We're adding a dancing humanoid robot to the family range, for children from six up who like music and are getting curious about how robots work. It lives on a table, plays music, dances to it, shows letters and simple patterns on its chest, and has a few buttons. A child should also be able to set its arms by hand and have it repeat the pose. Plan for 30,000 a year, made for us by a contract factory. People new to the product will put it together by hand, so keep the kinds of motor and screw few.

It should stand no taller than 280 mm, arms up included, and weigh under 650 g so that a six-year-old can carry it by whatever they grab first. It must keep up with a 120 bpm song: a quarter turn of an arm has to fit inside one beat. It should get across a table while it dances, and it must stay standing when switched off. Children will twist the limbs against the motors, and that mustn't break anything.

We want two hours of dancing on a charge and a full recharge within three hours from an ordinary 5 V USB-C supply. Music also has to come in through a standard 3.5 mm jack. It will be sold under the toy safety rules (EN 71 and the electric toy standard), and smaller brothers and sisters will get hold of it. So no small piece may come off under a 90 N pull, and the battery may only be reached with a tool, with no loose screws left on the table afterwards.

**Design reasoning**

**What the dance asks of the joints**

I budget 590 g, or 5.8 N. A deep crouch loads the knees most. With a 35.5 mm thigh, a 42.5 mm shin and the knee bent 60°, the knee stands 19.3 mm off the line from hip to ankle. All the weight on one leg then asks 5.8 N × 19.3 mm = 0.11 N m; on two legs it is 0.056 N m each. A wide step loads the hips more. With both legs straight and 25° from upright, each ankle is 78 mm × sin 25° = 33 mm from under the hip, and half the weight asks 2.9 N × 33 mm = 0.096 N m.

An arm reaches 89 mm. Allowing 50 g at half that reach, a level arm needs 0.49 N × 45 mm = 0.022 N m. At 120 bpm a beat lasts 0.5 s. A quarter turn at 400°/s takes 0.23 s, which leaves time to start and stop.

**Eleven motors and a shuffle**

A true stride shifts the weight sideways, which needs a roll axis at each hip and ankle: four more motors. Eleven motors at 0.8 A stall, plus 1.5 A for head and logic, already draw 10.3 A. Four more make 13.5 A, beyond the 12 A that a cell of this size gives.

So each leg has hip, knee and ankle axes, all parallel, and both soles stay down. Two rollers under each foot turn forward only. When the legs scissor, one foot holds and the other rolls on. If a foot is drawn back, its axle slides 0.9 mm and an eight-tooth ratchet meets a fixed tooth. The legs splay 8°, which puts the outer tyre edges about 96 mm apart; the axles are 48 mm apart along the foot.

The other five motors turn the neck, shoulders and elbows. Arm spread and wrist are set by hand.

**One flat servo everywhere**

Every driven axis uses the same bought bus servo: 23 × 12 × 15 mm, 12 g, 0.25 N m at stall and 0.1 N m rated, with driver, position sensor and slip clutch. The clutch lets a child twist a driven joint, and the sensor reads a pose.

A common 26 mm tall micro servo would widen the knee from 27.4 mm over its covers to 38.4 mm, much wider than the 25.4 mm thigh shell. The flat one fits between the shin's ears. An acetal horn drives the outer ear directly, and an acetal idler on the back of the servo carries the inner ear.

**Hips with the motor above the leg**

Two servos in line with the hips need 30 mm, but the pelvis between the thighs is only about 22 mm wide. Each hip servo therefore sits above its thigh and drives through 23:25 teeth of module 0.8, at 19.2 mm centres. With 8% gear loss the leg still gets 0.25 N m, at 368°/s.

This frees the hip shaft to be hollow, and the knee and ankle leads pass through its 5.2 mm bore. The shaft turns in an 8 mm long bush and, beyond the gear, in a rib of the pelvis, so the tooth force isn't overhung.

**Ankles in steel**

Between the ankle servo and the cover disc there is 2 mm for the foot's bracket. A plastic cheek that thin would flex, so the foot hangs on a 1.2 mm stamped steel fork, bent to the 8° of the leg. One cheek keys to the horn; the other turns on the idler.

**Shoulders and elbows**

The swing servo sits in the torso and drives a drum. A second motor for the spread doesn't fit: the drum is 22.2 mm across and the servo 23 mm long. A sprung disc with 12° clicks holds the spread instead. Its coil presses with 1.83 N/mm × 4.25 mm = 7.8 N. On ridges of slope 0.76 at 6.15 mm radius that holds 36 N mm before friction, against 22 N mm from a level arm.

The elbow's roll is 10.4 mm wide, too narrow for a 15 mm servo. The servo lies in the forearm, and its pinion runs round a fixed 18-tooth gear on the elbow link. A slide switch on each forearm frees that arm for posing.

**Chest, head and power**

The display is 7 × 5 LEDs behind a dark window, enough for one letter at a time. A silicone key mat lies under three buttons. Speaker, amplifier, microphones and four lamps are in the head. The USB-C socket and the 3.5 mm jack sit on a board at the left flank, and the main board lies behind the frame.

A round 18650 cell is about 18.3 mm thick. From the floor of the battery bay to the robot's back there is 18.4 mm, with no room left for a cover. A flat pouch cell of 52.5 × 34.5 × 12 mm and 2,500 mAh fits, with a foam pad that lets it swell. Each limb has a 2.5 A resettable fuse, above the 2.4 A of three stalled servos.

The arm and ankle leads have slack: a loop behind each shoulder servo, a wave in the drum, an arc round the elbow hub and a loop in the shin.

**Shells that are the structure**

A metal skeleton inside separate covers would thicken every limb. The moulded parts hold the servos themselves, and crush ribs take up the play in the knee and ankle pockets. At 30,000 a year injection moulding suits nearly every plastic piece, and each half draws from its seam, the torso front with side pins for its sockets and each foot with one for the hole in its toe. Walls are 2.2 mm on head and torso, 2 mm on the legs and 1.5 mm on the arms.

Shells are ABS. The frame, drums, knee links and hip bushes are PC-ABS. Neck post, hip shafts with their gears, horns, idlers, rollers and detent discs are acetal. The pinions and the elbow link are glass-filled PA6. The upper arm halves are alike and share one tool; thighs, shins and feet need left and right tools.

**Building it and getting back in**

Legs, arms, neck and head are built as groups. The front torso lies face down and takes window, buttons, key mat, display board, frame, port board and main board, then neck, arms and legs. The back closes with screws from behind, the cell goes in under its cover, and the head closes round the neck post. There are four kinds of screw: two thread-forming lengths, the servo screw and the battery cover's screw.

The cover's two screws are held by clips and run in metal inserts, so the cell can be changed often. Knee, ankle and elbow covers and thigh pads are bonded for good because they are small parts. The price is that a failed knee or ankle servo means a new leg, and a failed elbow servo a new arm.

**Against the brief**

- Height, 280 mm: met. It stands 230 mm tall, 231 mm with straight legs, and about 249 mm with a hand at its highest.
- Mass, 650 g: to be tested. The budget is 590 g, of which servos and cell take 178 g.
- Quarter turn in a beat: met. With 0.1 s each to start and stop, it takes 0.33 s of the 0.5 s, and speeding up the arm asks only about 0.01 N m beyond its weight.
- Leg torque: a crouch on two legs asks 0.056 N m of the 0.1 N m continuous rating. The widest step isn't shown to pass: its 0.096 N m rests on the budgeted mass, and at 650 g it would be 0.105 N m. Routines must therefore keep the line from each hip to its ankle within 20° of upright, which asks 0.085 N m even at 650 g. One leg carrying everything in a full crouch needs 0.11 N m, just over the continuous rating, so routines may only pass through that pose.
- Getting across a table: to be tested, and missed at the table's edge. It travels forward only. A foot can slip back up to 28.3 mm / 8 = 3.5 mm, plus the 0.9 mm slide, before the ratchet holds. The splayed feet also scrub up to 1.4 mm sideways between straight legs and full crouch. Nothing stops it at the table's edge, where it could drop on a small child, so before release each toe needs a sensor that looks down and halts the legs, and the stop must be tested. No lead crosses the ankle so far: the sensor's place ahead of the toe's roller, and its lead's way past ankle, knee and hip, have to be worked out first. The model doesn't have these sensors yet.
- Standing when off: to be tested; it relies on friction in the servo gears.
- Repeating a hand-set pose: missed in part. Shoulder swing and elbow are read. Spread and wrist stay where they are put but aren't recorded. Driving them would take a second, smaller kind of motor and a new shoulder and wrist, so a question to you before the arm tools are made: is it enough that swing and elbow come back, or should I lock spread and wrist, so that every pose a child can set is one the robot can repeat? Once locked, neither gives way to a child's twist and no clutch protects them, so the locked arm would have to be twist-tested before you settle on it. The model still has both joints unlocked, to be set by hand.
- Twisted limbs: to be tested on the clutches. Lifting by the head or a limb: to be tested.
- Two hours of dancing: to be tested. At an estimated 1 A, 2.5 Ah gives 2.5 h.
- Recharge in three hours: to be tested. 2.5 Ah / 2 A is 1.25 h, plus the slow end of the charge.
- USB-C and 3.5 mm jack: both sockets are there, but room for a plug isn't shown. The left elbow swings past the jack about 18 mm away at the drawn 29° spread, and 2 mm away at 5°. Before release, either the sockets move out of the arm's way or the left arm must keep clear while a plug is in.
- EN 71 and the electric toy standard, with the 90 N pull on small pieces: to be tested. The tyres sit in windows of the sole and stand out only 1 mm.
- Battery access: met, by screwdriver, with captive screws.
- Display, buttons and music: met in function; loudness is to be tested.
- Few kinds of motor and screw: met, with one and four.
- 30,000 a year: the processes suit it, but how long the hand assembly takes isn't worked out. Each robot has 77 screws, so a trial build by newcomers has to give the time and the number of benches.

design.py (build123d, millimetres) builds the pieces and their assembly, and ends with product, the parts list, where each made piece names the folder of its shop programs. Its other words: bodies: what moves as one, the first standing still; cables: drawn only; show: about six seconds of the product at work; yearly: how many are made in a year; spec: the ratings, loads, sizes and flows of such a product; balances: it walks, flies, swims or balances. Part 1 of 4:

FILE: design.py
"""Dancing educational humanoid toy robot: eleven servo axes in moulded shells."""
import math
from bisect import bisect
from functools import cache
from itertools import accumulate

from build123d import *


SIDES = (1, -1)  # left and right, outer and inner, or front and back
CENTRE = (0, 0)
FRONT, SIDE = Plane.XZ.location, Plane.YZ.location  # views in which shells are drawn
UPRIGHT = Rot(X=-90)  # stands a piece's z up in such a view


# Outlines are lists of corners (x, y, radius), counter-clockwise.
def oblong(x0, x1, y0, y1, r=0):
    (x0, x1), (y0, y1) = sorted((x0, x1)), sorted((y0, y1))
    return [(x0, y0, r), (x1, y0, r), (x1, y1, r), (x0, y1, r)]


def paired(half):
    """The right half of an outline, from the bottom up, with its mirror image."""
    return half + [(-x, y, r) for x, y, r in reversed(half) if x]


def shifted(corners, x=0, y=0):
    return [(a + x, b + y, r) for a, b, r in corners]


def both(*points):
    """Each point, and its mirror image across x = 0."""
    return [(s * x, y) for x, y in points for s in SIDES]


# Moulding practice
SHELL_DRAFT, RIB_DRAFT, PIN_DRAFT = 1, 0.7, 0.55
POD_LEAN, PILLOW_LEAN = 0.04, 0.025  # share of a shell's rounding that is spent as draft
BODY_WALL, LEG_WALL, ARM_WALL, RIB = 2.2, 2.0, 1.5, 1.2
FIT = 0.1  # play a side round what lies still
RUN = 0.15  # play a side round what turns
LEAD_IN = 0.3
GRIP = 0.04  # by how much a light press is tight
CRUSH_D = 0.8  # ribs that take a servo's play out of its pocket

# Thread-forming screws of 2 mm and their bosses
SCREW_D, PILOT_D, CLEAR_D, WELL_D = 2, 1.6, 2.3, 4.4
BOSS_D, WELL_BOSS_D, WELL_FLOOR, SPIGOT = 4.4, 6.6, 1.5, 0.8
SHORT, LONG = 6, 8

# Bus servo, one type on all eleven axes
SERVO_W, SERVO_H, SERVO_NOSE, SERVO_TAIL = 12, 15, 5.5, 17.5
SHAFT_D, SHAFT_H, SHAFT_IN, SPLINE_TEETH, SPLINE_DEPTH = 4.8, 2.4, 4, 20, 0.3  # the 20-tooth spline of micro servos
OUTLET_STEP, OUTLET = (2, 3.8), (0, SERVO_TAIL - 2, 2 - SERVO_H)  # its one lead leaves in a step under its tail
HORN_WEB, HORN_SCREW, SERVO_THREAD = 0.9, 5, 4.6
HORN_TOP = SHAFT_H + HORN_WEB
SERVO_STALL, SERVO_RATED, SERVO_SPEED, SERVO_GRAMS = 0.25, 0.1, 400, 12
CELL_VOLTS, SERVO_AMPS = 3.7, 0.8

# Legs. Their pieces are drawn from the left side: x to the back, y up the link, z outward
HIP_X, HIP_Z, SPLAY = 25, 97, 8
THIGH_L, SHIN_L = 35.5, 42.5
HIP_POSE, KNEE_POSE = 7, 18
ANKLE_POSE = KNEE_POSE - HIP_POSE
KNEE, ANKLE = (0, -THIGH_L), (0, -SHIN_L)
THIGH_RIM = [(-15.3, -28, 1.5), (0, -33.5, 3), (14.5, -27.5, 1.5), (15, -11, 50), (8, 9.3, 9.5), (-7.8, 9.3, 9.5), (-14.6, -11, 50)]
THIGH_CROWN = [(-10.2, -27.6, 1.2), (0, -31.5, 3), (9.6, -27.2, 1.2), (10, -11, 40), (5.6, 4.2, 5), (-5.6, 4.2, 5), (-9.8, -11, 40)]
THIGH_OUT, THIGH_IN = 12.4, 13
HIP_SEAT, HIP_RECESS_D, HIP_KEY, HIP_PAD = -8.5, 23, 1.2, 1
THIGH_SCREWS = both((4.2, -13.2))  # under the pad
LINK_PINS, LINK_PIN_D, LINK_WEB = both((9.7, 11.5)), 2.8, 1  # from the knee
KNEE_DUCT, DUCT_W, WIRE_NOTCH = [(6.65, 15), (6.65, -3.6), (2.5, -9.9)], 1.3, 1.4  # the ankle's lead passes the knee inside the link
PAD_RIM = paired([(8.8, -23.8, 4.5), (8.2, -12, 40), (5.2, 2.4, 4.5)])
PAD_CROWN = paired([(6.8, -21.8, 3), (6.2, -12, 30), (3.4, 0.6, 2.6)])
PAD_H, PAD_GROOVES, PAD_GROOVE_L, PAD_DIMPLE_D = 3.2, (-13.4, -16, -18.6), 7.6, 1.4
LINK_R, LINK_BACK, LINK_HALF = 10.3, 8.7, SERVO_H / 2
EAR_D, EAR_IN, EAR_FLOOR, EAR_RIM, EAR_WALL, KNEE_FACE = 19, 7.8, 9.4, 11.6, 1.4, 13.7
HORN_D, HORN_HUB, HORN_FLATS, IDLER_D, IDLER_FLOOR = 12, 10, 7, 7, 1  # under the covers
SHIN_RIM = [(-21.2, -30.8, 1.5), (0, -42, 3), (16, -33.3, 1.5), (15.3, -21, 50), (10.9, -7.1, 1.5), (0, -0.5, 3), (-17.4, 1.5, 2.5), (-20.4, -14, 80)]
SHIN_CROWN = {side: [(-15, -32.6, 1.2), (0, -40.5, 3), (10.4, heel, 1.2), (9.7, -21, 40), (6, -7.6, 1.2), (0, -3.6, 3), (-12, -2, 1.5), (-14.4, -14, 60)]
              for side, heel in ((1, -35), (-1, -32))}
SHIN_HALF, SHIN_FLARE = 12.7, {1: 4, -1: 2.3}
SHIN_LOUVRES, LOUVRE_L, LOUVRE_W, LOUVRE_RAKE = [(-3.2, -16), (-3.4, -20.5), (-3.6, -25)], 8, 1.8, -6
KEEL = shifted(paired([(12.9, -7.7, 4.5), (13.3, 12, 0)]), *ANKLE)  # inside the foot
SHIN_SCREWS = both((9.4, -SHIN_L - 3.6))
SHIN_PIN = (-13.5, -9)
DISC_D, DISC_FACE, DISC_BACK = {1: 23, -1: 20.6}, {1: 18.4, -1: 16.4}, 9.5
DISC_PEGS, DISC_PEG_D = both((4.6, -6.4)), 2.4
RING_D, RING_BORE, RING_SUNK, RING_PROUD = 17.6, 13.6, 1, 0.7

# Feet: x outward, y to the back, z = 0 on the floor; the origin lies under the ankle
ANKLE_DROP = THIGH_L * math.cos(math.radians(HIP_POSE)) + SHIN_L * math.cos(math.radians(ANKLE_POSE))
ANKLE_X = HIP_X + ANKLE_DROP * math.sin(math.radians(SPLAY))
ANKLE_Y = SHIN_L * math.sin(math.radians(ANKLE_POSE)) - THIGH_L * math.sin(math.radians(HIP_POSE))
ANKLE_Z = HIP_Z - ANKLE_DROP * math.cos(math.radians(SPLAY))
FOOT_OFFSET = 1.9
FOOT_RIM = paired([(19, -41, 14), (19, 29.5, 12)])
FOOT_CROWN = paired([(8, -17, 6), (12, 21, 8)])
FOOT_H, FOOT_SLOPE, FOOT_WALL = 17.2, 4, 2.2
SOLE_UNDER, SOLE_FLOOR, SOLE_TOP = 1, 3.4, 4.2
SOLE_WAIST, SOLE_WAIST_Z = (-24.5, 12), 2.3
TOE_HOLE = oblong(-14.6, -9.2, 7.4, 10.8, 1.6)
FOOT_SCREWS, FOOT_SEAT = both((13.6, 14.2), (12.6, -17.5)), 5
FORK_T, FORK_BEND, FORK_HALF, FORK_Z, FORK_TAB, FORK_SLOT = 1.2, 1.2, 8.5, 6.2, 4, 5.2
FORK_SCREWS = [(1.5, -11), (1.5, 11)]
ROLLERS, ROLLER_SLIDE = (-27.5, 20.5), 0.9
TYRE_D, TYRE_W, ROLLER_HALF = 9, 3.5, 10.5
TYRE_ROOM, TYRE_ROOM_R = 5, 1  # the sole's window behind each axle; at the heel it runs up through the corners of the lip
RATCHET_R, RATCHET_ROOT, RATCHET_TEETH, RATCHET_W = 3.8, 2.8, 8, 3
AXLE_D, AXLE_L = 2, 26  # ISO 2338 pin

# Hip drive, along the hip's axis from the thigh's middle
HIP_MODULE, HIP_TEETH, HIP_PINION_TEETH, HIP_FACE = 0.8, 25, 23, 3.8
HIP_CENTRES = HIP_MODULE * (HIP_TEETH + HIP_PINION_TEETH) / 2
HIP_SERVO_AT = (-6, math.sqrt(HIP_CENTRES ** 2 - 6 ** 2))
CROTCH_SIDE, HIP_ROOF = -14.3, 10.3
HIP_GEAR = CROTCH_SIDE - LEG_WALL - RUN
HIP_SERVO_TOP = HIP_GEAR + 0.3
HIP_JOURNAL, HIP_FLATS, HIP_BORE = 14, 11.4, 5.2
HIP_SCREWS = [(0, -4.7), (0, 4.7)]
CORE_D, CORE_NECK_D, CORE_GROOVE, CORE_FLANGE, CORE_PLAY = 18, 16.1, 1.5, 0.9, 0.16
HIP_THRUST = CROTCH_SIDE - CORE_GROOVE - CORE_FLANGE
HIP_STUB_D, HIP_STUB_RIB, TIP_PLAY = 8, (-22.5, -20.7), 0.6  # the hip's second bearing

# Pelvis and waist, seen from the front: x to the robot's left, y up from the hips, z forward
PELVIS_HALF, PELVIS_DEPTH, PELVIS_R = 32.5, 21, 11
CROTCH_R, CROTCH_CENTRE, CROTCH_LEAN, CROTCH_EDGE = 13, -2.7, 22, 2.2
BAND_LOW, BAND_HIGH, BAND_T = 17.8, 22.9, 1.6
TURRET_HALF, TURRET_DEPTH, TURRET_TOP, TURRET_FLANGE = 24.5, 16.6, 27.9, 1.5  # inside the torso
PELVIS_SCREWS = [*both((24.8, 16.8)), (0, -10.6)]

# Shoulders, seen from the front, about the spread hinge of the left arm
SHOULDER_X, SHOULDER_Z = 48.5, 168.5
SWING_POSE, SPREAD_POSE, ELBOW_POSE = {1: -19, -1: 4}, 29, {1: 28, -1: 36}
SPREAD_RANGE = (5, 77)
DRUM_R, DRUM_HALF, HUB_R = 11.1, 8.8, 8.6
HUB_NECK_R, HUB_NECK, HUB_END, SHOULDER_SERVO = 7, (-18.9, -16.1), -20.5, -23  # inside the torso
HORN_PLATE, HORN_PLATE_HALF, HORN_TUBE = (-14.7, -13.2), (3.5, 6.2), 6.8
DRUM_SCREW, DRUM_PIN = (-9.8, 4.2), (9.1, 2.8)
SWING_LUG_R, SWING_LUG_W = 10.6, 5.5  # on the hub's flange; it stops the swing
JOURNAL_D, CAP_POST_D, CAP_SEAT = 9.4, 4.4, -8.1
DOGS, DOG_R, DOG_H, DOG_PLAY = 3, 3.5, 2.9, 0.4  # they drive the detent disc; the play is in degrees a side
STOP_LUG, STOP_SLOT = oblong(-2.2, 2.2, -9.3, -7.3, 0.5), (7.15, 9.58)
DETENTS, DETENT_R, DETENT_H, DETENT_T = 30, (5.2, 7.1), 0.45, 1.5
DETENT_Z = ARM_WALL - DRUM_HALF + DETENT_H + 0.1
SPRING_D, SPRING_WIRE, SPRING_COILS, SPRING_FREE, SPRING_SEAT = 9, 0.8, 4, 15.5, 6
SPRING_L = SPRING_SEAT - DETENT_Z - DETENT_T
CAP_RIM = paired([(8.6, -12.8, 5.5), (11.4, -1, 20), (9.4, 11.9, 9)])
CAP_CROWN = paired([(5.4, -9.8, 3), (7, -1, 14), (5.4, 7, 5)])
CAP_Z, CAP_H = DRUM_HALF + 0.3, 5.4

# Arms, drawn from the left side: x to the back, y up the link, z outward
UPPER_L, UPPER_TOP, UPPER_END, UPPER_HALF = 36.5, -8.4, -23.2, 10.3
UPPER_RIM = paired([(10.1, UPPER_END, 0.4), (10.7, UPPER_TOP, 0.8)])
UPPER_CROWN = paired([(3, UPPER_END + 0.1, 0.4), (3.4, UPPER_TOP - 0.2, 0.8)])
TONGUE_HALF, TONGUE_FACES = 6.7, (9.1, 10.4)  # under the caps
KEY_RIB, TOP_RIB, STEM_KEY = -19.8, -16.9, 0.8  # bulkheads that grip the elbow link's stem; the lower one keys into it
COLLAR_TOP, COLLAR_RECESS, COLLAR_PLAN = UPPER_L + UPPER_END, 1.8, oblong(-10.2, 10.2, -10.4, 10.4, 7)
ELBOW_R, ELBOW_HALF, STEM_HALF, STEM_TOP = 7.5, 5.2, 4.5, 21
ELBOW_MODULE, ELBOW_TEETH, ELBOW_FACE = 0.75, 18, 3
ELBOW_SERVO = (0, -ELBOW_MODULE * ELBOW_TEETH)
ELBOW_EAR_D, ELBOW_EAR_FLOOR, ELBOW_EAR_FACE, ELBOW_COVER_T, ELBOW_SEAT = 18, 8.8, 10.3, 1.8, -6.3
COVER_PEGS, COVER_PEG_D = both((5.4, 0)), 2
FORE_HALF, FORE_END, WRIST = 11.8, -27, -34
FORE_RIM = paired([(10.5, FORE_END, 0.3), (11, -18, 60), (10.5, -10.6, 1.2), (0, -0.1, 2)])
FORE_CROWN = paired([(3.6, FORE_END + 0.1, 0.3), (4.2, -18, 60), (4, -6.5, 1.2), (0, -2.5, 2)])
HOOK_X, HOOK_W, HOOK_BARB, HOOK_CATCH, HOOK_END = (6.9, 7.9), 3.2, 0.4, -32, -33.3  # inside the cuff
SWITCH_SLOT, SWITCH_SLIT = oblong(-2.3, 2.3, -23.4, -14.6, 2.2), oblong(-0.6, 0.6, -13.4, -11, 0.55)
SWITCH_BODY, SWITCH_Z, SWITCH_TRAVEL, SLIDER_Y = oblong(-3.2, 3.2, -23.8, -15.8), (8.8, 10.2), 3, -17.5
CUFF_PLAN, CUFF_WALL, CUFF_DRAFT = oblong(-10.5, 10.5, -11.8, 11.8, 7.6), 1.3, 2.5
WRIST_GAP, WRIST_PEG, WRIST_HUB, HAND_ROOF = 0.3, 4.2, 11, 2.8
WRIST_RING, WRIST_CORD, WRIST_GROOVE = 5, 1, 0.5  # O-ring
WASHER_D, WASHER_BORE, WASHER_T = 6, 2.7, 0.5  # ISO 7089 M2.5
HAND_RIM = paired([(9.6, -14.8, 2.5), (10.3, -7, 40), (9.4, 0, 1.5)])
HAND_CROWN = paired([(5.2, -12, 2), (5.8, -7, 20), (5.2, -2.6, 1.2)])
HAND_H, HAND_SCREW, HAND_SEAT = 10.4, (5.9, -3.6), -3.4
PALM_RIM, PALM_CROWN, PALM_H = paired([(9.9, -7, 1.5), (9.4, 0, 1.5)]), paired([(6.4, -5, 1.2), (6.2, -1.2, 1)]), 8.4
THUMB = [(-11.6, -11.4, 2.2), (-6.8, -12.4, 2.2), (-4.2, -7, 5), (-3.6, -2.6, 1.5), (-9, -2.6, 1.5), (-9.4, -6.4, 5)]
THUMB_Z, THUMB_H = -5.6, 4.3
# The fist's hollow and the fingers' curl, seen from the front: x outward
FIST = [(-1, -18, 0), (10, -18, 0), (1.6, -11, 0), (2.1, -8.4, 1), (0.6, -7, 0), (-1, -7, 0)]
FINGER = [(5.8, -14.6, 0), (1.6, -11.1, 0), (-2.6, -13.7, 0), (-7.4, -12.3, 1), (-10.2, -14.6, 1.4), (-4.4, -18.6, 0), (1.6, -17.9, 4)]
FINGERS, FINGER_W, FINGER_EDGE, CREASE_Z, CREASE = 4, 4.6, 0.8, -3.5, 0.4
FINGER_TAB = (3.6, 5.1)

# Torso, seen from the front: x to the robot's left, y up from TORSO_Z, z forward
TORSO_Z = 145
TORSO = dict(half=38.3, low=-30.8, high=37.7, n=(4.4, 4.2))
TORSO_SIDES = {1: dict(depth=27.4, full=(3.7, 3.5), brow=(3.5, 2)), -1: dict(depth=-30, full=(3.7, 3.5), brow=(3.7, 3))}
TORSO_FLOOR = HIP_Z + BAND_HIGH + FIT - TORSO_Z
SHOULDER_Y = SHOULDER_Z - TORSO_Z
DISH = [(45, 4, 0), (45, 45, 0), (35.2, 45, 0), (35.2, 11, 8)]
LIP_H = 1.2
SADDLES = [(-9.6, -7), (-4.4, -3.2), (-0.2, 1), (4.6, 16)]  # ribs that bear each shoulder, from its axis
NECKLINE = {1: paired([(15, 27.6, 5), (22.5, 36, 6), (23, 45, 0)]), -1: paired([(18, 31, 4), (22.5, 36, 6), (23, 45, 0)])}
NECKLINE_EDGE, COLLAR_UNDER, COLLAR_T, COLLAR_MARGIN, NECK_SEAT = 0.8, BODY_WALL + 0.2, 1.7, 1.2, 33
TORSO_SCREWS, TORSO_SEAT = both((29.6, -20.3), (30.6, 8)), -SPIGOT
NAPE_SCREWS, NAPE_SEAT = both((8.25, 24.1)), -6.8
WINDOW, WINDOW_SEAT, WINDOW_WALL, WINDOW_FLANGE = oblong(-20.3, 20.3, -17.5, 8.1, 4), 22.7, 1.6, 1.8
DOT_COLUMNS, DOT_ROWS, DOT_PITCH, DOT_D, DOTS_Y = 7, 5, (4.6, 4.25), 2.7, -4.9
DOTS = [((i - DOT_COLUMNS // 2) * DOT_PITCH[0], DOTS_Y + (DOT_ROWS // 2 - j) * DOT_PITCH[1]) for j in range(DOT_ROWS) for i in range(DOT_COLUMNS)]
DIFFUSER_Z = (22.9, 24.1)
BUTTON_D, BUTTON_PITCH, BUTTON_Y, BUTTON_FACE, BUTTON_TILT = 10, 14.2, 17.3, 27.7, 11
BUTTONS = [(k * BUTTON_PITCH, BUTTON_Y) for k in (-1, 0, 1)]
BUTTON_FOOT, BUTTON_SEAT, BUTTON_FLANGE_D, BUTTON_FLAT, BUTTON_TRAVEL, MAT_T, DOME_TOP = 22.2, 23.2, 12.4, 2.6, 0.8, 0.6, 23.7
PILL_D, PILL_T, PILL_GAP, KEY_PRELOAD = 2.5, 0.4, 0.6, 0.2
MAT_STUDS, MAT_STUD_D = both((BUTTON_PITCH / 2, BUTTON_Y - 3.5)), 2
PORT_Z, PORT_T = 2.4, 1.6  # the port board's front face and thickness
USB_Y, USB_FACE, USB_SHELL, USB_MOUTH, USB_L = -2.3, 37.7, (8.94, 3.16), (8.34, 2.56), 6.8  # USB-C receptacle, GCT USB4125
JACK_Y, JACK_FACE, JACK_D, JACK_BODY, JACK_NOSE = -12.8, 37.6, 5, (11.8, 5.8), 2  # 3.5 mm jack, PJ-320D
USB_Z, JACK_Z = PORT_Z + USB_SHELL[1] / 2, PORT_Z + JACK_D / 2

# Inside the torso
BOARD_HOLE, LEG_HOLE = 2.2, 4.8
DISPLAY_Z, DISPLAY_T = 20.8, 1.2
DISPLAY_BOARD = paired([(25.4, -18.6, 4), (28.6, -9, 4), (28.6, -1, 4), (27, 8, 4), (27, 16, 3), (20, 23, 2)])
FRAME_LEGS, FRAME_SEAT, FRAME_Z = both((25.2, -5.4), (23.2, 12.6)), 14.5, (6.1, 7.7)
FRAME_PLATE = paired([(21.9, -17.6, 2), (21.9, -9.3, 0.5), (29.6, -9.3, 3), (29.6, 3, 2), (27, 5.6, 2), (27, 29, 2)])
NECK_SERVO_TOP = 22
CABLE_GRIP, CABLE_SLOT = (-8.3, 12, -7.6), 1.4  # grips the head's cable
PORT_EDGE, PORT_SLIDE = 36.55, 1.5
PORT_BOARD = [(9.9, -17.9, 1), (34.9, -17.9, 2.2), (35.7, -13.8, 5), (35.7, -8.6, 2), (PORT_EDGE, -7.3, 1), (PORT_EDGE, 2.9, 1), (35.4, 4.2, 1), (9.9, 4.2, 1)]
PORT_SCREWS, JACK_PEGS, JACK_PEG_D = [(12.8, -15), (12.8, 1.3)], [(JACK_FACE - x, JACK_Y) for x in (3.5, 10.5)], 1.5
MAIN_Z, MAIN_T = -1.4, 1.6
MAIN_BOARD = paired([(25.6, -19.6, 1), (25.6, -15.4, 1), (34, -15.4, 1), (34, 4.2, 1)])
MAIN_SCREWS = [(5.8, 1.3), (5.8, -15.2), (-20.4, -15.2)]
MAIN_PLUGS = {"left shoulder": (12.7, 1.4), "left elbow": (19.3, 1.4), "left teach": (25.3, 1.4), "right shoulder": (-12.7, 1.4), "right elbow": (-19.3, 1.4), "right teach": (-25.3, 1.4),
              "neck": (6.1, -6.6), "left ankle": (-0.5, -6.6), "left hip": (-7.1, -6.6), "right ankle": (-13.7, -6.6), "right hip": (-20.3, -6.6),
              "left knee": (-0.5, -13.6), "right knee": (-7.1, -13.6), "power": (-13.7, -13.6), "head": (-3.2, 0.6), "cell": (20.9, -10.5), "display": (-5, 0.4), "ports": (4, -7.5)}
PORT_PLUG, DISPLAY_PLUG = (13.6, -6.9), (-6.5, -14.6)
CELL, CELL_Y, CELL_GUARD = (52.5, 34.5, 12), 1.5, (6, 5.6)  # a 123450 pack; the length and height of its protection board's end
CELL_PAD, PAD_T, PAD_SQUEEZE = (30, 20, 2), 5, 1
BAY = shifted(oblong(-27, 27, -17.7, 17.7, 1.5), 0, CELL_Y)
BAY_FLOOR, HATCH_Z, HATCH_WALL = -11.6, -20.5, 1.6
PAD_SEAT = BAY_FLOOR - CELL[2] - PAD_T + PAD_SQUEEZE
HATCH = paired([(28.7, -17.6, 3), (28.7, -4.6, 1), (34, -4.6, 3), (34, 11.6, 3), (28.7, 11.6, 1), (28.7, 20.6, 3)])
HATCH_SCREWS, PLUG_WINDOW = both((30.4, -1)), oblong(4, 26.4, -15.8, 5, 2)
CAPTIVE_GROOVE, CAPTIVE_D, CLIP_D, CLIP_T = (4.25, 4.7), 1.5, 4, 0.4  # the cover's screws stay in it, each behind a DIN 6799 1.5 clip
INSERT_D, INSERT_L, INSERT_Z = 3, 4, HATCH_Z + 3.3
POWER_AT, POWER_BODY, POWER_SEAT, POWER_KNOB, POWER_TRAVEL = (-17, 25.2), (8.6, 3.7, 3.6), -23.6, (1.5, 5), 2  # slide switch SS-12D00

# Head, seen from the front: y up from HEAD_Z
HEAD_Z = 203
HEAD = dict(half=30.3, low=-20.5, high=26.2, n=(3.6, 2.7))
HEAD_SIDES = {1: dict(depth=25.3, full=(2.8, 2.9), brow=(2.8, 2.9)), -1: dict(depth=-27.5, full=(2.8, 2.9), brow=(2.8, 2.9))}
CHEEK, EAR_Y, EAR_RING_D, EAR_CENTRE_D, EAR_H, EAR_FLANGE = 28.1, 1, 27, 17.4, 2.8, 1.5
BROW, BROW_PROUD, BROW_EDGE = paired([(12, 11, 4.5), (16.4, 18.5, 8), (16.1, 35, 0)]), 0.8, 0.7
BROW_TAB, BROW_TAB_Y, BROW_TAB_HALF = (14.6, 19.4), (18.2, 19.7), 3.5
LAMP_D, LAMP_PITCH, LAMP_Y, LAMP_TILT, LENS_L = 3.6, 5.9, 17.1, 32, 7
LAMPS = [((k - 1.5) * LAMP_PITCH, LAMP_Y) for k in range(4)]
LAMP_FACE = (22.7, 23.2, 23.2, 22.7)
GRILLE_HOLE, FACE_RINGS, CROWN_RINGS = 1.3, ((0, 1, 0), (3.3, 6, 0), (6.6, 12, 0)), ((0, 1, 0), (3.7, 4, 0), (8.2, 12, 15))  # radius, holes, first angle
HEAD_SCREWS, HEAD_SEAT = both((19, 11.2), (17, -12)), -SPIGOT
SPEAKER_D, SPEAKER_MAGNET, SPEAKER_Y, SPEAKER_TAGS, SPEAKER_Z = 23, 13, -0.7, 9.2, (9.6, 12.6, 15.6)
SPEAKER_SCREWS, GASKET_D, GASKET_T = both((16.6, SPEAKER_Y)), (19, 23), 1.5
BROW_BOARD, BROW_BOARD_Y, BROW_BOARD_T = oblong(-13, 13, -14.6, 7, 1.5), 14.4, 1.2  # drawn upright
BROW_SCREWS, BROW_PLUGS = both((10.2, -5.6)), {"head": (-4.6, 3.3), "speaker": (7.6, 3.3)}
BOOTS, BOOT_D, BOOT_BORE, BOOT_TOP, BOOT_SQUEEZE = both((5.6, -5.45)), 4, 2, 23.3, 0.3  # seal each microphone's port to a hole of the crown
NECK_D, NECK_RANGE = 26, 60
NECK_STEM, NECK_TUBE, NECK_WALL, NECK_LUG, NECK_EAR = 7.2, 16, 1.4, 20, (10.4, 3)
NECK_FLANGE, NECK_FLOOR, NECK_PORT = (11, 1.5), 2, 1.6  # the flange's diameter and its top above the servo
NECK_BASE = TORSO_Z + NECK_SERVO_TOP

# Ranges, counted from the straight pose
SWING_RANGE, ELBOW_RANGE, HIP_RANGE, KNEE_RANGE, ANKLE_RANGE = (-45, 135), (0, 90), (-35, 35), (0, 60), (-25, 25)
GEAR_EFFICIENCY = 0.92

# Leads: the number of wires, their diameter, and their bend radius
CELL_WIRE, POWER_WIRE, SIGNAL_WIRE = 1.3, 0.65, 0.4  # 20, 28 and 32 AWG
WIRE_COLOURS = ("red", "black", "yellow", "white", "blue", "green", "orange", "grey")
CELL_LEAD, SERVO_LEAD, SWITCH_LEAD, PORT_WIRES = (5, CELL_WIRE, 3.9), (3, POWER_WIRE, 2), (2, POWER_WIRE, 2), (5, POWER_WIRE, 3)
SINGLE_WIRE, DISPLAY_WIRES, HEAD_WIRES = (1, POWER_WIRE, 2.6), (8, SIGNAL_WIRE, 3), (8, SIGNAL_WIRE, 3)
RIBBON_PITCH, PLUG_PITCH, CELL_PITCH, PLUG_MOUTH = 0.7, 1.2, 2, 2
PLUG_Z = MAIN_Z - MAIN_T - 0.9


# ---------------------------------------------------------------- forms that the pieces share
def inset(corners, by):
    """Corners (x, y, radius), counter-clockwise, with every side moved inward."""
    out = []
    for a, b, c in zip(corners[-1:] + corners[:-1], corners, corners[1:] + corners[:1]):
        p, q = Vector(b[0] - a[0], b[1] - a[1]).normalized(), Vector(c[0] - b[0], c[1] - b[1]).normalized()
        move = Vector(-p.Y - q.Y, p.X + q.X) * (by / (1 + p.dot(q)))
        out.append((b[0] + move.X, b[1] + move.Y, b[2] and max(b[2] - by * math.copysign(1, p.cross(q).Z), 0.3)))
    return out


def outline(corners):
    """A closed wire of lines and tangent arcs."""
    turns = []
    for a, b, c in zip(corners[-1:] + corners[:-1], corners, corners[1:] + corners[:1]):
        p, q = Vector(b[0] - a[0], b[1] - a[1]), Vector(c[0] - b[0], c[1] - b[1])
        turns.append((Vector(*b[:2]), p.normalized(), q.normalized(), p.length, b[2] * math.tan(math.radians(p.get_angle(q)) / 2)))
    room = [min(1, 0.97 * t[3] / max(s[4] + t[4], 1e-9)) for s, t in zip(turns[-1:] + turns[:-1], turns)]
    ends, edges = [], []
    for k, (at, p, q, _, tangent) in enumerate(turns):
        reach = tangent * min(room[k], room[(k + 1) % len(room)])
        ends.append((at - p * reach, at + q * reach, p))
    for (a, b, way), following in zip(ends, ends[1:] + ends[:1]):
        edges += ([Edge.make_tangent_arc(a, way, b)] if a != b else []) + [Edge.make_line(b, following[0])]
    return Wire(edges)


def slab(corners, z0, z1, draft=RIB_DRAFT):
    """The outline at z0, which grows by the draft toward z1."""
    if not draft:
        return Solid.extrude(Face(Pos(Z=z0) * outline(corners)), (0, 0, z1 - z0))
    grown = inset(corners, -abs(z1 - z0) * math.tan(math.radians(draft)))
    return Solid.make_loft([Pos(Z=z0) * outline(corners), Pos(Z=z1) * outline(grown)], ruled=True)


def post(at, d, z0, z1, draft=RIB_DRAFT):
    """A round of diameter d at z0, which grows by the draft toward z1."""
    base = Plane((*at, z0), x_dir=(0.6, 0.8, 0), z_dir=(0, 0, z1 - z0))
    if not draft:
        return Solid.make_cylinder(d / 2, abs(z1 - z0), base)
    return Solid.make_cone(d / 2, d / 2 + abs(z1 - z0) * math.tan(math.radians(draft)), abs(z1 - z0), base)


def peg(at, d, tip, root, draft=0):
    """A pin, spigot or journal with a lead-in at its tip."""
    pin = post(at, d, tip, root, draft)
    return pin.chamfer(LEAD_IN, None, [min(pin.edges(), key=lambda e: abs(e.center().Z - tip))])


def flatted(d, across, z0, z1, draft=0):
    """A round with two flats, which face along x."""
    return post(CENTRE, d, z0, z1, draft) & slab(oblong(-across / 2, across / 2, -d, d), z0, z1, draft)


def splined(d, z0, z1):
    return slab([(*polar(d / 2 - SPLINE_DEPTH * (k % 2), 180 * k / SPLINE_TEETH), 0) for k in range(2 * SPLINE_TEETH)], z0, z1, 0)


def turned(profile):
    """Corners (radius, z, corner radius) revolved about z."""
    return Solid.revolve(Face(Plane.XZ * outline(profile)), 360, Axis.Z)


def polar(radius, degrees):
    return radius * math.cos(math.radians(degrees)), radius * math.sin(math.radians(degrees))


def sector(r0, r1, start, end, z0, z1):
    """A piece of a ring about z, between two angles."""
    return Rot(Z=start) * Solid.revolve(Face(Plane.XZ * outline(oblong(r0, r1, z0, z1))), end - start, Axis.Z)


def quarter(full, steps, last=1.0):
    """Points (inward, upward) at even steps along a quarter of a superellipse; full: its two exponents."""
    angles = (math.pi / 2 * (k / 400) ** 2 * (3 - k / 200) for k in range(400))
    fine = [(1 - math.cos(t) ** (2 / full[0]), math.sin(t) ** (2 / full[1])) for t in angles] + [(1, 1)]
    fine = [p for p in fine if p[0] <= last]
    run = [0, *accumulate(math.dist(a, b) for a, b in zip(fine, fine[1:]))]
    spots = [(min(bisect(run, s := run[-1] * k / steps), len(run) - 1), s) for k in range(steps + 1)]
    return [tuple(a + (b - a) * (s - run[i - 1]) / (run[i] - run[i - 1]) for a, b in zip(fine[i - 1], fine[i])) for i, s in spots]


def pod(rim, crown, height, wall=0.0, slope=0.0, full=(2, 4), open_by=0.0):
    """A half shell's body, lofted from its rim on z = 0 to its flat crown at height (negative: below). slope: how the crown rises along y.
    With wall: the room inside it, whose lowest side runs out by open_by."""
    side, sections, lowest = math.copysign(1, height), [], [min(p[1] for p in c) for c in (rim, crown)]
    rim, crown = ([(x, y - open_by * (was[1] == low), r) for (x, y, r), was in zip(inset(c, by), c)]
                  for c, by, low in zip((rim, crown), (wall, 0.35 * wall), lowest))
    for inward, upward in quarter(full, 12, 0.97):
        f = (1 - POD_LEAN) * inward + POD_LEAN * upward
        level = [tuple(a + (b - a) * f for a, b in zip(p, q)) for p, q in zip(rim, crown)]
        sections.append(Pos(Z=side * (abs(height) - wall) * upward) * Rot(X=side * slope * upward) * outline(inset(level, abs(height) * upward * math.tan(math.radians(SHELL_DRAFT)))))
    return Solid.make_loft(sections)


def oval(half, low, high, n, z=0.0):
    """A closed superellipse, half wide and from low to high, with exponents n = (below, above)."""
    points = []
    for sx, reach, power, way in ((1, low, n[0], -1), (1, high, n[1], 1), (-1, high, n[1], -1), (-1, low, n[0], 1)):
        points += [Vector(sx * half * (1 - a), reach * b, z) for a, b in quarter((power, power), 7)[::way][:-1]]
    return Wire([Edge.make_spline(points, periodic=True, parameters=list(range(len(points) + 1)))])


def pillow(half, low, high, n, depth, full, brow, wall=0.0):
    """Half of a rounded body, lofted through ovals from z = 0 to depth. full: the exponents of its sides along z; brow: those of its top."""
    side, sections = math.copysign(1, depth), []
    for inward, upward in quarter(brow, 12, 0.85):
        lean = 1 - PILLOW_LEAN * upward
        f, top = (1 - upward ** full[1]) ** (1 / full[0]) * lean, (1 - inward) * lean
        sections.append(oval((half - wall) * f, (low + wall) * f, (high - wall) * top, n, side * (abs(depth) - wall) * upward))
    return Solid.make_loft(sections)


def gear(module, teeth, z0, z1):
    """Involute teeth of 20 degrees, thinned by 0.08 module, with a tooth on +x."""
    pitch = module * teeth / 2
    base, root, tip = pitch * math.cos(math.radians(20)), pitch - 1.25 * module, pitch + module
    involute = lambda r: math.degrees(math.tan(a := math.acos(min(base / r, 1))) - a)
    half = lambda r: math.degrees((math.pi / 2 - 0.08) / teeth) + involute(pitch) - involute(r)
    edges = []
    for k in range(teeth):
        at = 360 * k / teeth
        rise, fall = ([polar(r, at + s * half(r)) for r in (root, pitch, tip)] for s in (-1, 1))
        edges += [Edge.make_three_point_arc(*rise), Edge.make_line(rise[2], fall[2]), Edge.make_three_point_arc(*fall[::-1]),
                  Edge.make_line(fall[0], polar(root, at + 360 / teeth - half(root)))]
    return Solid.extrude(Face(Pos(Z=z0) * Wire(edges)), (0, 0, z1 - z0))


def meshing(toward, turned_by, teeth, pinion_teeth):
    """The angle of a pinion that lies in direction toward from a gear."""
    return toward + 180 + ((toward - turned_by) * teeth - 180) / pinion_teeth


def pilots(points, tip, end):
    mouth = tip + math.copysign(LEAD_IN, end - tip)
    return [hole for p in points for hole in (post(p, PILOT_D, mouth, end, -PIN_DRAFT), post(p, PILOT_D, mouth, tip, 30))]


def well_holes(points, seat, out):
    """Screw wells that open at out: the other boss's tip sits in a counterbore at seat."""
    s = math.copysign(1, out - seat)
    return [hole for p in points for hole in (post(p, WELL_D, seat + s * WELL_FLOOR, out), post(p, CLEAR_D, seat, seat + s * WELL_FLOOR, 0),
                                             post(p, BOSS_D + 2 * FIT, seat, seat - s * 2 * SPIGOT, 0))]


def shaft_socket():
    """The room for a servo's shaft and its screw; z = 0 is the servo's top face."""
    return [splined(SHAFT_D + 0.04, -1, SHAFT_H), post(CENTRE, 2.2, SHAFT_H, HORN_TOP + 1, 0)]


def servo_plan(play=0.0):
    """A servo seen along its shaft; its tail points to +y."""
    x = SERVO_W / 2
    return inset([(-x, -SERVO_NOSE, 3), (x, -SERVO_NOSE, 3), (x, SERVO_TAIL, 1), (-x, SERVO_TAIL, 1)], -play)


def crush_ribs(stations, tip, root):
    """Along both flanks of a servo: clear of it at their tips, and tight at their roots."""
    grow = 2 * abs(root - tip) * math.tan(math.radians(RIB_DRAFT))
    return [post(p, CRUSH_D - grow, tip, root) for p in both(*((SERVO_W / 2 + CRUSH_D / 2 - GRIP, y) for y in stations))]


def lead_notch():
    """Lets a leg servo's lead out through the end of its cradle."""
    return slab(oblong(-WIRE_NOTCH, WIRE_NOTCH, SERVO_TAIL - 1, SERVO_TAIL + 2), 0.4 - LINK_HALF, 0)


def other_hand(piece, about):
    with BuildPart() as mirrored:
        mirror(piece, about)
    return mirrored.part


# ---------------------------------------------------------------- bought parts
def make_servo_case():
    with BuildPart() as case:
        add(slab(servo_plan(), -SERVO_H, 0, 0))
        chamfer(case.edges().group_by(Axis.Z)[0] + case.edges().group_by(Axis.Z)[-1], 0.4)
        add(slab(oblong(-SERVO_W, SERVO_W, SERVO_TAIL - OUTLET_STEP[0], SERVO_TAIL), -SERVO_H, OUTLET_STEP[1] - SERVO_H, 0), mode=Mode.SUBTRACT)
        add([post(CENTRE, SHAFT_D + FIT, -SHAFT_IN, 0, 0), post(CENTRE, SCREW_D, -SERVO_H, SERVO_THREAD - SERVO_H, 0)], mode=Mode.SUBTRACT)
    return case.part


def make_servo_output():
    with BuildPart() as shaft:
        add([post(CENTRE, SHAFT_D, -SHAFT_IN, 0, 0), splined(SHAFT_D - 0.02, 0, SHAFT_H) & peg(CENTRE, SHAFT_D + FIT, SHAFT_H, 0)])
        with Locations((0, 0, SHAFT_H)):
            Hole(SCREW_D / 2, SERVO_THREAD)
    return shaft.part


def screw(length, head_d, head_h, tip_d, point):
    """A pan head screw of 2 mm with a cross recess."""
    r = SCREW_D / 2
    with BuildPart() as part:
        add(turned([(0, -length, 0), (tip_d / 2, -length, 0), (r, point - length, 0), (r, 0, 0), (head_d / 2, 0, 0), (head_d / 2, head_h, 0.7), (0, head_h, 0)]))
        with Locations((0, 0, head_h)), PolarLocations(0, 2, angular_range=180):
            Box(2, 0.5, 1.4, mode=Mode.SUBTRACT)
    return part.part


def make_short_screw():
    return screw(SHORT, 3.8, 1.66, 0.4, 1.6)


def make_long_screw():
    return screw(LONG, 3.8, 1.66, 0.4, 1.6)


def make_horn_screw():
    return screw(HORN_SCREW, 4, 1.6, 1.5, 0.24)


# ---------------------------------------------------------------- thigh and knee
def thigh_body(side, wall=0.0):
    body = pod(THIGH_RIM, THIGH_CROWN, THIGH_OUT if side > 0 else -THIGH_IN, wall)
    return body if side > 0 else body - post(CENTRE, HIP_RECESS_D + wall, HIP_SEAT + wall, -20, 40)


def thigh_mouth(side):
    """Where the knee link leaves the thigh."""
    return slab(shifted(oblong(-LINK_R - 0.2, 11, -5, 9.5, 1), *KNEE), side * (LINK_HALF + FIT), 0)


def thigh_scallop(side):
    return post(KNEE, EAR_D + 0.8, side * LINK_HALF, side * 16)


def thigh_half(side):
    pins, root = [(x, y - THIGH_L) for x, y in LINK_PINS], side * 14
    cradle = slab(shifted(oblong(-SERVO_W / 2 - 1.5, SERVO_W / 2 + 1.5, 12.6, SERVO_TAIL + 1.4, 0.5), *KNEE), side * 2, root)
    ribs = [cradle, *(post(p, 4.8, side * (LINK_WEB + 0.05), root) for p in pins), *(post(p, WELL_BOSS_D if side > 0 else BOSS_D, 0, root) for p in THIGH_SCREWS)]
    if side < 0:
        ribs += [post(CENTRE, HIP_JOURNAL + 2, HIP_SEAT + LEG_WALL + HIP_PAD, root), *(slab(oblong(x - RIB / 2, x + RIB / 2, y, 12), -1.5, root) for x, y in THIGH_SCREWS)]
    pocket = [slab(shifted(servo_plan(FIT), *KNEE), side * (LINK_HALF + FIT), 0), slab(shifted(oblong(-4.8, 4.8, 10, SERVO_TAIL - 1.2, 0.5), *KNEE), side * (THIGH_OUT - LEG_WALL - FIT), 0)]
    with BuildPart() as half:
        add(thigh_body(side))
        add(thigh_body(side, LEG_WALL).cut(*ribs), mode=Mode.SUBTRACT)
        add([*pocket, thigh_mouth(side), thigh_scallop(side)], mode=Mode.SUBTRACT)
        add([Pos(KNEE) * rib for rib in crush_ribs([SERVO_TAIL - 3.2], side * 2, side * (LINK_HALF + 2 * FIT))])
        if side > 0:
            add([*well_holes(THIGH_SCREWS, SPIGOT, root), *(post(p, LINK_PIN_D + FIT, LINK_WEB, 8, -PIN_DRAFT) for p in pins)], mode=Mode.SUBTRACT)
        else:
            add([*(peg(p, BOSS_D, SPIGOT, 0) for p in THIGH_SCREWS), *(peg(p, LINK_PIN_D - 0.15, 3, -2, PIN_DRAFT) for p in pins)])
            add([*pilots(THIGH_SCREWS, SPIGOT, -7.5), Pos(KNEE) * lead_notch(), flatted(HIP_JOURNAL + FIT, HIP_FLATS + FIT, HIP_SEAT - 1, HIP_SEAT + HIP_KEY),
                 post(CENTRE, HIP_BORE, HIP_SEAT, 0, 0), *(post(p, CLEAR_D, HIP_SEAT, 0, 0) for p in HIP_SCREWS)], mode=Mode.SUBTRACT)
    return half.part


@cache
def make_thigh_outer_left():
    return thigh_half(1)


@cache
def make_thigh_inner_left():
    return thigh_half(-1)


def make_thigh_outer_right():
    return other_hand(make_thigh_outer_left(), Plane.XY)


def make_thigh_inner_right():
    return other_hand(make_thigh_inner_left(), Plane.XY)


def pad_body(wall=0.0):
    return pod(PAD_RIM, PAD_CROWN, PAD_H, wall, full=(2, 2.5))


def make_thigh_pad():
    """Its two hollow pegs stand in the thigh's screw wells."""
    with BuildPart() as pad:
        add(pad_body())
        add(pad_body(ARM_WALL), mode=Mode.SUBTRACT)
        add([peg(p, WELL_D + FIT, -2.8, PAD_H - 1, RIB_DRAFT) for p in THIGH_SCREWS])
        add([post(p, 2.4, PAD_H - ARM_WALL, -3) for p in THIGH_SCREWS], mode=Mode.SUBTRACT)
        with BuildSketch(Plane.XY.offset(PAD_H)):
            with Locations([(0, y) for y in PAD_GROOVES]):
                SlotOverall(PAD_GROOVE_L, 0.8)
                with GridLocations(PAD_GROOVE_L - 0.8, 0, 2, 1):
                    Circle(PAD_DIMPLE_D / 2)
        extrude(amount=-0.4, mode=Mode.SUBTRACT)
    return pad.part


def knee_duct():
    """Beside the servo's flank, and out at the bottom of the roll, which the shin covers at every angle."""
    (x, top), (_, bend), (out_x, out_y) = KNEE_DUCT
    return slab([(SERVO_W / 2 - 1, top, 0), (SERVO_W / 2 - 1, bend, 0), (out_x - 1.7, out_y - 0.9, 0), (out_x + DUCT_W / 2, out_y - 1.6, 0), (out_x + 1.6, out_y + 1.2, 0),
                 (x + DUCT_W / 2, bend - 0.2, 2.6), (x + DUCT_W / 2, top, 0)], -WIRE_NOTCH, LINK_HALF + 1, PIN_DRAFT)


def make_knee_link():
    """The grey roll of the knee: it grips the servo's nose, hides the ankle's lead, and sits tight on two pins of the thigh."""
    roll = [(-LINK_R, -LINK_R, LINK_R - 0.1), (LINK_BACK, -LINK_R, LINK_BACK - 0.3), (LINK_BACK, 8.6, 0.5), (-LINK_R, 8.6, 0.5)]
    (back, front), hole = LINK_PINS, LINK_PIN_D - FIT
    with BuildPart() as link:
        add([slab(inset(roll, 0.1), s * LINK_HALF, 0) for s in SIDES])
        add(slab(paired([(LINK_BACK - 0.5, 5.4, 0), (back[0] + 2.4, 10.4, 2), (back[0] + 2.4, 14, 2.2)]), -LINK_WEB, LINK_WEB, 0))
        add([slab(servo_plan(FIT), 0, s * 8) for s in SIDES], mode=Mode.SUBTRACT)
        add([rib for s in SIDES for rib in crush_ribs([-1], s * (LINK_HALF - 1), 0)])
        add([*(slab(oblong(-8.8, -7.5, -3.5, 7, 0.5), s * 2, s * 8) for s in SIDES), knee_duct()], mode=Mode.SUBTRACT)
        add([post(front, hole, -2, 2, 0), slab(shifted(oblong(-hole / 2 - FIT, hole / 2 + FIT, -hole / 2, hole / 2, hole / 2), *back), -2, 2, 0)], mode=Mode.SUBTRACT)
    return link.part


def make_horn():
    """Joins a servo's shaft to the shin's ear or to the ankle fork; its flatted hub is a light press in them."""
    seat = EAR_FLOOR - LINK_HALF
    with BuildPart() as horn:
        add(flatted(HORN_HUB + FIT + GRIP, HORN_FLATS + FIT + GRIP, 0.2, seat))
        chamfer(horn.edges().group_by(Axis.Z)[0], LEAD_IN)
        add(post(CENTRE, HORN_D, seat, HORN_TOP, 0))
        add(shaft_socket(), mode=Mode.SUBTRACT)
    return horn.part


def make_idler():
    """A flanged journal, screwed to the back of a servo in line with its shaft."""
    seat = EAR_FLOOR - LINK_HALF + RUN
    with BuildPart() as idler:
        add([post(CENTRE, IDLER_D, 0, seat, 0), post(CENTRE, HORN_D, seat, HORN_TOP, 0)])
        chamfer(idler.edges().sort_by(Axis.Z)[0], 0.3)
        with Locations((0, 0, HORN_TOP)):
            CounterBoreHole(1.1, WELL_D / 2, HORN_TOP - IDLER_FLOOR)
    return idler.part


def make_knee_cover():
    r, bore, top = EAR_D / 2, EAR_D / 2 - EAR_WALL - 0.05, KNEE_FACE - EAR_RIM
    with BuildPart() as cover:
        add(turned([(0, 1, 0), (bore - 1.1, 1, 0), (bore - 1.1, -1.6, 0), (bore - 0.3, -1.6, 0), (bore, -1.3, 0), (bore, 0, 0), (r, 0, 0), (r - 0.1, top, 1.8), (0, top, 0)]))
    return cover.part


# ---------------------------------------------------------------- shin and ankle
def shin_body(side, wall=0.0):
    floor = side * (EAR_IN - wall)
    calf = pod(SHIN_RIM, SHIN_CROWN[side], side * SHIN_HALF, wall, slope=-SHIN_FLARE[side])
    return calf - post(ANKLE, DISC_D[side] + 0.8 + 2 * wall, floor, side * 20, RIB_DRAFT) + slab(inset(KEEL, wall), floor, 0)


def shin_mouth(side):
    """The room in which the knee link turns."""
    return post(CENTRE, 2 * LINK_R + 0.9, side * EAR_IN, 0)


def ankle_pocket(side):
    return slab(shifted(servo_plan(FIT), *ANKLE), side * (LINK_HALF + FIT), 0)

def shin_half(side):
    root = side * 18
    cradle = slab(shifted(oblong(-SERVO_W / 2 - 1.5, SERVO_W / 2 + 1.5, -7, SERVO_TAIL + 1.4, 0.5), *ANKLE), side * 2, root)
    ribs = [cradle, post(CENTRE, EAR_D + 3.6, side * EAR_IN, root), post(SHIN_PIN, 4.8, 0, root), *(post(p, WELL_BOSS_D if side > 0 else BOSS_D, 0, root) for p in SHIN_SCREWS)]
    window = slab(shifted(servo_plan(FIT), *ANKLE), side * 6, side * 9, 0) & post(ANKLE, DISC_D[side] + 0.4, 0, root, 0)
    relief = slab(shifted(oblong(-4.8, 4.8, DISC_D[side] / 2 + 2.7, SERVO_TAIL - 1.2, 0.5), *ANKLE), side * (SHIN_HALF - 1.5), 0)
    bore = flatted(HORN_HUB + FIT, HORN_FLATS + FIT, 7, 10) if side > 0 else post(CENTRE, IDLER_D + 2 * RUN, -7, -10, 0)
    with BuildPart() as half:
        add(shin_body(side))
        add(shin_body(side, LEG_WALL).cut(*ribs), mode=Mode.SUBTRACT)
        add([shin_mouth(side), post(CENTRE, EAR_D + 0.6, side * EAR_RIM, root), ankle_pocket(side), window, relief], mode=Mode.SUBTRACT)
        add([post(CENTRE, EAR_D - 0.1, side * EAR_RIM, side * EAR_IN), *(Pos(ANKLE) * rib for rib in crush_ribs([-1, SERVO_TAIL - 3.2], side * 2, side * (LINK_HALF + FIT)))])
        add([post(CENTRE, EAR_D - 2 * EAR_WALL, side * EAR_FLOOR, root, 0), bore], mode=Mode.SUBTRACT)
        if side > 0:
            add([*well_holes(SHIN_SCREWS, SPIGOT, EAR_IN), post(SHIN_PIN, LINK_PIN_D + FIT, 0, 9, -PIN_DRAFT)], mode=Mode.SUBTRACT)
            face = Pos(Z=SHIN_HALF) * Rot(X=-SHIN_FLARE[side])
            add([face * Pos(p) * Rot(Z=LOUVRE_RAKE) * slab(inset(oblong(-LOUVRE_L / 2, LOUVRE_L / 2, -LOUVRE_W / 2, LOUVRE_W / 2, 0.85), 0.2), -0.6, 1, 20) for p in SHIN_LOUVRES], mode=Mode.SUBTRACT)
        else:
            add([*(peg(p, BOSS_D, SPIGOT, 0) for p in SHIN_SCREWS), peg(SHIN_PIN, LINK_PIN_D - 0.15, 2.8, 0)])
            add([*pilots(SHIN_SCREWS, SPIGOT, LEG_WALL - EAR_IN), Pos(ANKLE) * lead_notch()], mode=Mode.SUBTRACT)
    return half.part


@cache
def make_shin_outer_left():
    return shin_half(1)


@cache
def make_shin_inner_left():
    return shin_half(-1)


def make_shin_outer_right():
    return other_hand(make_shin_outer_left(), Plane.XY)


def make_shin_inner_right():
    return other_hand(make_shin_inner_left(), Plane.XY)


def ankle_disc(side):
    """A cup over the horn or idler; its pegs stand in the fork, and the outer one's tube keeps the horn home."""
    r, top = DISC_D[side] / 2, DISC_FACE[side] - DISC_BACK
    under = top - LEG_WALL - RING_SUNK * (side > 0) + 0.4
    with BuildPart() as disc:
        add(turned([(0, under, 0), (r - 1.9, under, 0.8), (r - 1.7, 0, 0), (r, 0, 0), (r - 0.25, top, 2.4), (0, top, 0)]))
        add([post(p, DISC_PEG_D + 0.6, 0, under + 0.5) for p in DISC_PEGS])
        add([peg(p, DISC_PEG_D, -FORK_T - FIT, 0) for p in DISC_PEGS])
        if side > 0:
            keeper = LINK_HALF + HORN_TOP + 0.05 - DISC_BACK
            add([post((1.17 * x, 1.17 * y), DISC_PEG_D, 0, under + 0.5) for x, y in DISC_PEGS])
            add(post(CENTRE, 8.6, keeper, under + 0.5) - post(CENTRE, 6.4, keeper, under, -RIB_DRAFT))
            with Locations((0, 0, top)):
                Hole(RING_D / 2 + 0.05, RING_SUNK)
    return disc.part


def make_ankle_disc_outer():
    return ankle_disc(1)


def make_ankle_disc_inner():
    return ankle_disc(-1)


def make_ankle_ring():
    top = RING_SUNK + RING_PROUD
    with BuildPart() as ring:
        add(turned([(RING_BORE / 2, 0, 0), (RING_D / 2, 0, 0), (RING_D / 2, top, 0.6), (RING_BORE / 2, top, 0.3)]))
    return ring.part


def make_ankle_centre():
    with BuildPart() as centre:
        Cylinder(RING_BORE / 2 - 0.12, RING_SUNK + RING_PROUD, align=(Align.CENTER, Align.CENTER, Align.MIN))
        fillet(centre.edges().sort_by(Axis.Z)[-1], 0.4)
    return centre.part


# ---------------------------------------------------------------- foot
def ankle_axis():
    """The ankle's side view, in the foot."""
    return Pos(Z=ANKLE_Z) * Rot(Y=-SPLAY) * SIDE


def fork_bend(side):
    """Centre (x, z) of the bend under a cheek, the angle bent, and the straight length from there up to the ankle's axis."""
    w, z, a = side * (EAR_FLOOR - FORK_T - FORK_BEND), FORK_Z + FORK_T + FORK_BEND, math.radians(SPLAY)
    below = (ANKLE_Z + w * math.sin(a) - z) / math.cos(a)
    return (w * math.cos(a) + below * math.sin(a), z), 90 + side * SPLAY, below


def make_ankle_fork():
    """A steel U whose cheeks lean with the leg: the horn keys into the outer one, the inner one turns on the idler."""
    (right, _), (left, _) = (fork_bend(s)[0] for s in SIDES)
    with BuildPart() as fork:
        add(slab(oblong(left, right, -FORK_HALF, FORK_HALF), FORK_Z, FORK_Z + FORK_T, 0))
        with BuildSketch(Plane.XY.offset(FORK_Z)):
            with Locations((FORK_SCREWS[0][0], 0)):
                SlotCenterToCenter(2 * FORK_SCREWS[1][1], 2 * FORK_TAB, rotation=90)
            with Locations(FORK_SCREWS):
                Circle(CLEAR_D / 2, mode=Mode.SUBTRACT)
        extrude(amount=FORK_T)
        for s in SIDES:
            centre, angle, below = fork_bend(s)
            start = -90 if s > 0 else -90 - angle
            add(FRONT * Pos(centre) * sector(FORK_BEND, FORK_BEND + FORK_T, start, start + angle, -FORK_HALF, FORK_HALF))
            with BuildSketch(Plane(ankle_axis() * Pos(Z=s * EAR_FLOOR))):
                Circle(FORK_HALF)
                Rectangle(2 * FORK_HALF, below, align=(Align.CENTER, Align.MAX))
                with Locations(DISC_PEGS):
                    Circle(DISC_PEG_D / 2 + 0.05, mode=Mode.SUBTRACT)
            extrude(amount=-s * FORK_T)
        add([ankle_axis() * flatted(HORN_HUB + FIT, HORN_FLATS + FIT, 7, 10), ankle_axis() * slab(oblong(-FORK_SLOT / 2, FORK_SLOT / 2, 0, 10), 7, 10, 0),
             ankle_axis() * post(CENTRE, IDLER_D + 2 * RUN, -7, -10, 0)], mode=Mode.SUBTRACT)
    return fork.part


def foot_body(wall=0.0):
    return Pos(FOOT_OFFSET, 0, SOLE_TOP) * pod(FOOT_RIM, FOOT_CROWN, FOOT_H, wall, slope=FOOT_SLOPE, full=(2.2, 2.5))


def foot_openings():
    """The slot for the shin's keel, and a seat for each ankle disc."""
    seats = [ankle_axis() * slab(paired([(r, -r, r - 0.1), (r + 0.6, 20, 0)]), 0, s * 30, 0) for s in SIDES for r in [DISC_D[s] / 2 + FIT]]
    return [slab([(-9.6, -15.5, 3), (9, -15.5, 3), (10.5, 19.5, 4), (-12, 19.5, 3), (-11.8, 6, 0)], 16, 40, 3), *seats]


def toe_pin():
    return Pos(X=FOOT_OFFSET) * FRONT * slab(TOE_HOLE, 30, 50, 0.5)


def on_foot(points):
    return [(x + FOOT_OFFSET, y) for x, y in points]


@cache
def make_foot_left():
    keepers = [slab(oblong(x - 0.6, x + 0.6, y - 2.8, y + 2.2), TYRE_D / 2 + AXLE_D / 2 + 0.2, 30) for x, y in on_foot(both(*((ROLLER_HALF + 1.4, y) for y in ROLLERS)))]
    with BuildPart() as foot:
        add(foot_body())
        add(foot_body(FOOT_WALL).fuse(*(post(p, WELL_BOSS_D + 2 * FIT, FOOT_SEAT + SPIGOT + FIT, 0) for p in on_foot(FOOT_SCREWS[:2]))).cut(
            *keepers, *(post(p, BOSS_D, FOOT_SEAT, 30) for p in on_foot(FOOT_SCREWS))), mode=Mode.SUBTRACT)
        add([*foot_openings(), toe_pin(), *pilots(on_foot(FOOT_SCREWS), FOOT_SEAT, FOOT_SEAT + 7)], mode=Mode.SUBTRACT)
    return foot.part


def make_foot_right():
    return other_hand(make_foot_left(), Plane.YZ)


@cache
def make_sole_left():
    """Each axle is captive in two blind slots: when the foot is drawn back, the roller runs forward and its ratchet meets the fixed tooth."""
    axle_z, screws, x0 = TYRE_D / 2, on_foot(FOOT_SCREWS), FOOT_OFFSET
    rim = shifted(FOOT_RIM, x0)
    with BuildPart() as sole:
        add(slab(rim, SOLE_TOP, SOLE_UNDER, -4))
        add(slab(inset(rim, FOOT_WALL + 0.25), SOLE_TOP, SOLE_TOP + 1, -8))
        add(slab(inset(rim, FOOT_WALL + 1.6), SOLE_FLOOR, 8), mode=Mode.SUBTRACT)
        add([*(post(p, WELL_BOSS_D, FOOT_SEAT + SPIGOT, SOLE_UNDER + 1, 0) for p in screws), *(post(p, BOSS_D + 0.6, FORK_Z, SOLE_FLOOR, 0) for p in FORK_SCREWS),
             *(slab(oblong(x - 0.7, x + 0.7, -7, 7), FORK_Z, SOLE_FLOOR, 0) for x in (-4.5, 8))])
        for y in ROLLERS:
            add([slab(oblong(x0 + s * ROLLER_HALF, x0 + s * (AXLE_L / 2 + 1.4), y - 3.6, y + 2.8), axle_z + AXLE_D / 2 + FIT, SOLE_FLOOR, 0) for s in SIDES])
            add([slab(oblong(x0 - ROLLER_HALF - 0.4, x0 + ROLLER_HALF + 0.4, y - 5.2 - ROLLER_SLIDE, y + TYRE_ROOM), SOLE_FLOOR, 0, 0),
                 slab(shifted(paired([(ROLLER_HALF + 0.4, -5, 0), (ROLLER_HALF + 0.4, TYRE_ROOM, TYRE_ROOM_R)]), x0, y), SOLE_FLOOR, 8, 0),
                 slab(oblong(x0 - AXLE_L / 2 - 0.3, x0 + AXLE_L / 2 + 0.3, y - AXLE_D / 2 - ROLLER_SLIDE, y + AXLE_D / 2 + 0.05), axle_z - AXLE_D / 2, 8, 0)], mode=Mode.SUBTRACT)
            tip = y - RATCHET_R - 0.25
            tooth = [(tip - 3.6, SOLE_FLOOR - 1, 0), (tip - 1.2, SOLE_FLOOR - 1, 0), (tip - 1.2, axle_z - 0.5, 0), (tip, axle_z - 0.5, 0), (tip, axle_z + 0.1, 0),
                     (tip - 1.6, axle_z + 0.8, 0), (tip - 3.6, axle_z + 0.8, 0)]
            add(SIDE * slab(tooth, x0 - RATCHET_W / 2, x0 + RATCHET_W / 2, 0))
        add([slab(oblong(x0 + s * 17.8, x0 + s * 21, *SOLE_WAIST), SOLE_WAIST_Z, 0, 10) for s in SIDES], mode=Mode.SUBTRACT)
        add([*well_holes(screws, FOOT_SEAT, 0), *pilots(FORK_SCREWS, FORK_Z, 0)], mode=Mode.SUBTRACT)
    return sole.part


def make_sole_right():
    return other_hand(make_sole_left(), Plane.YZ)
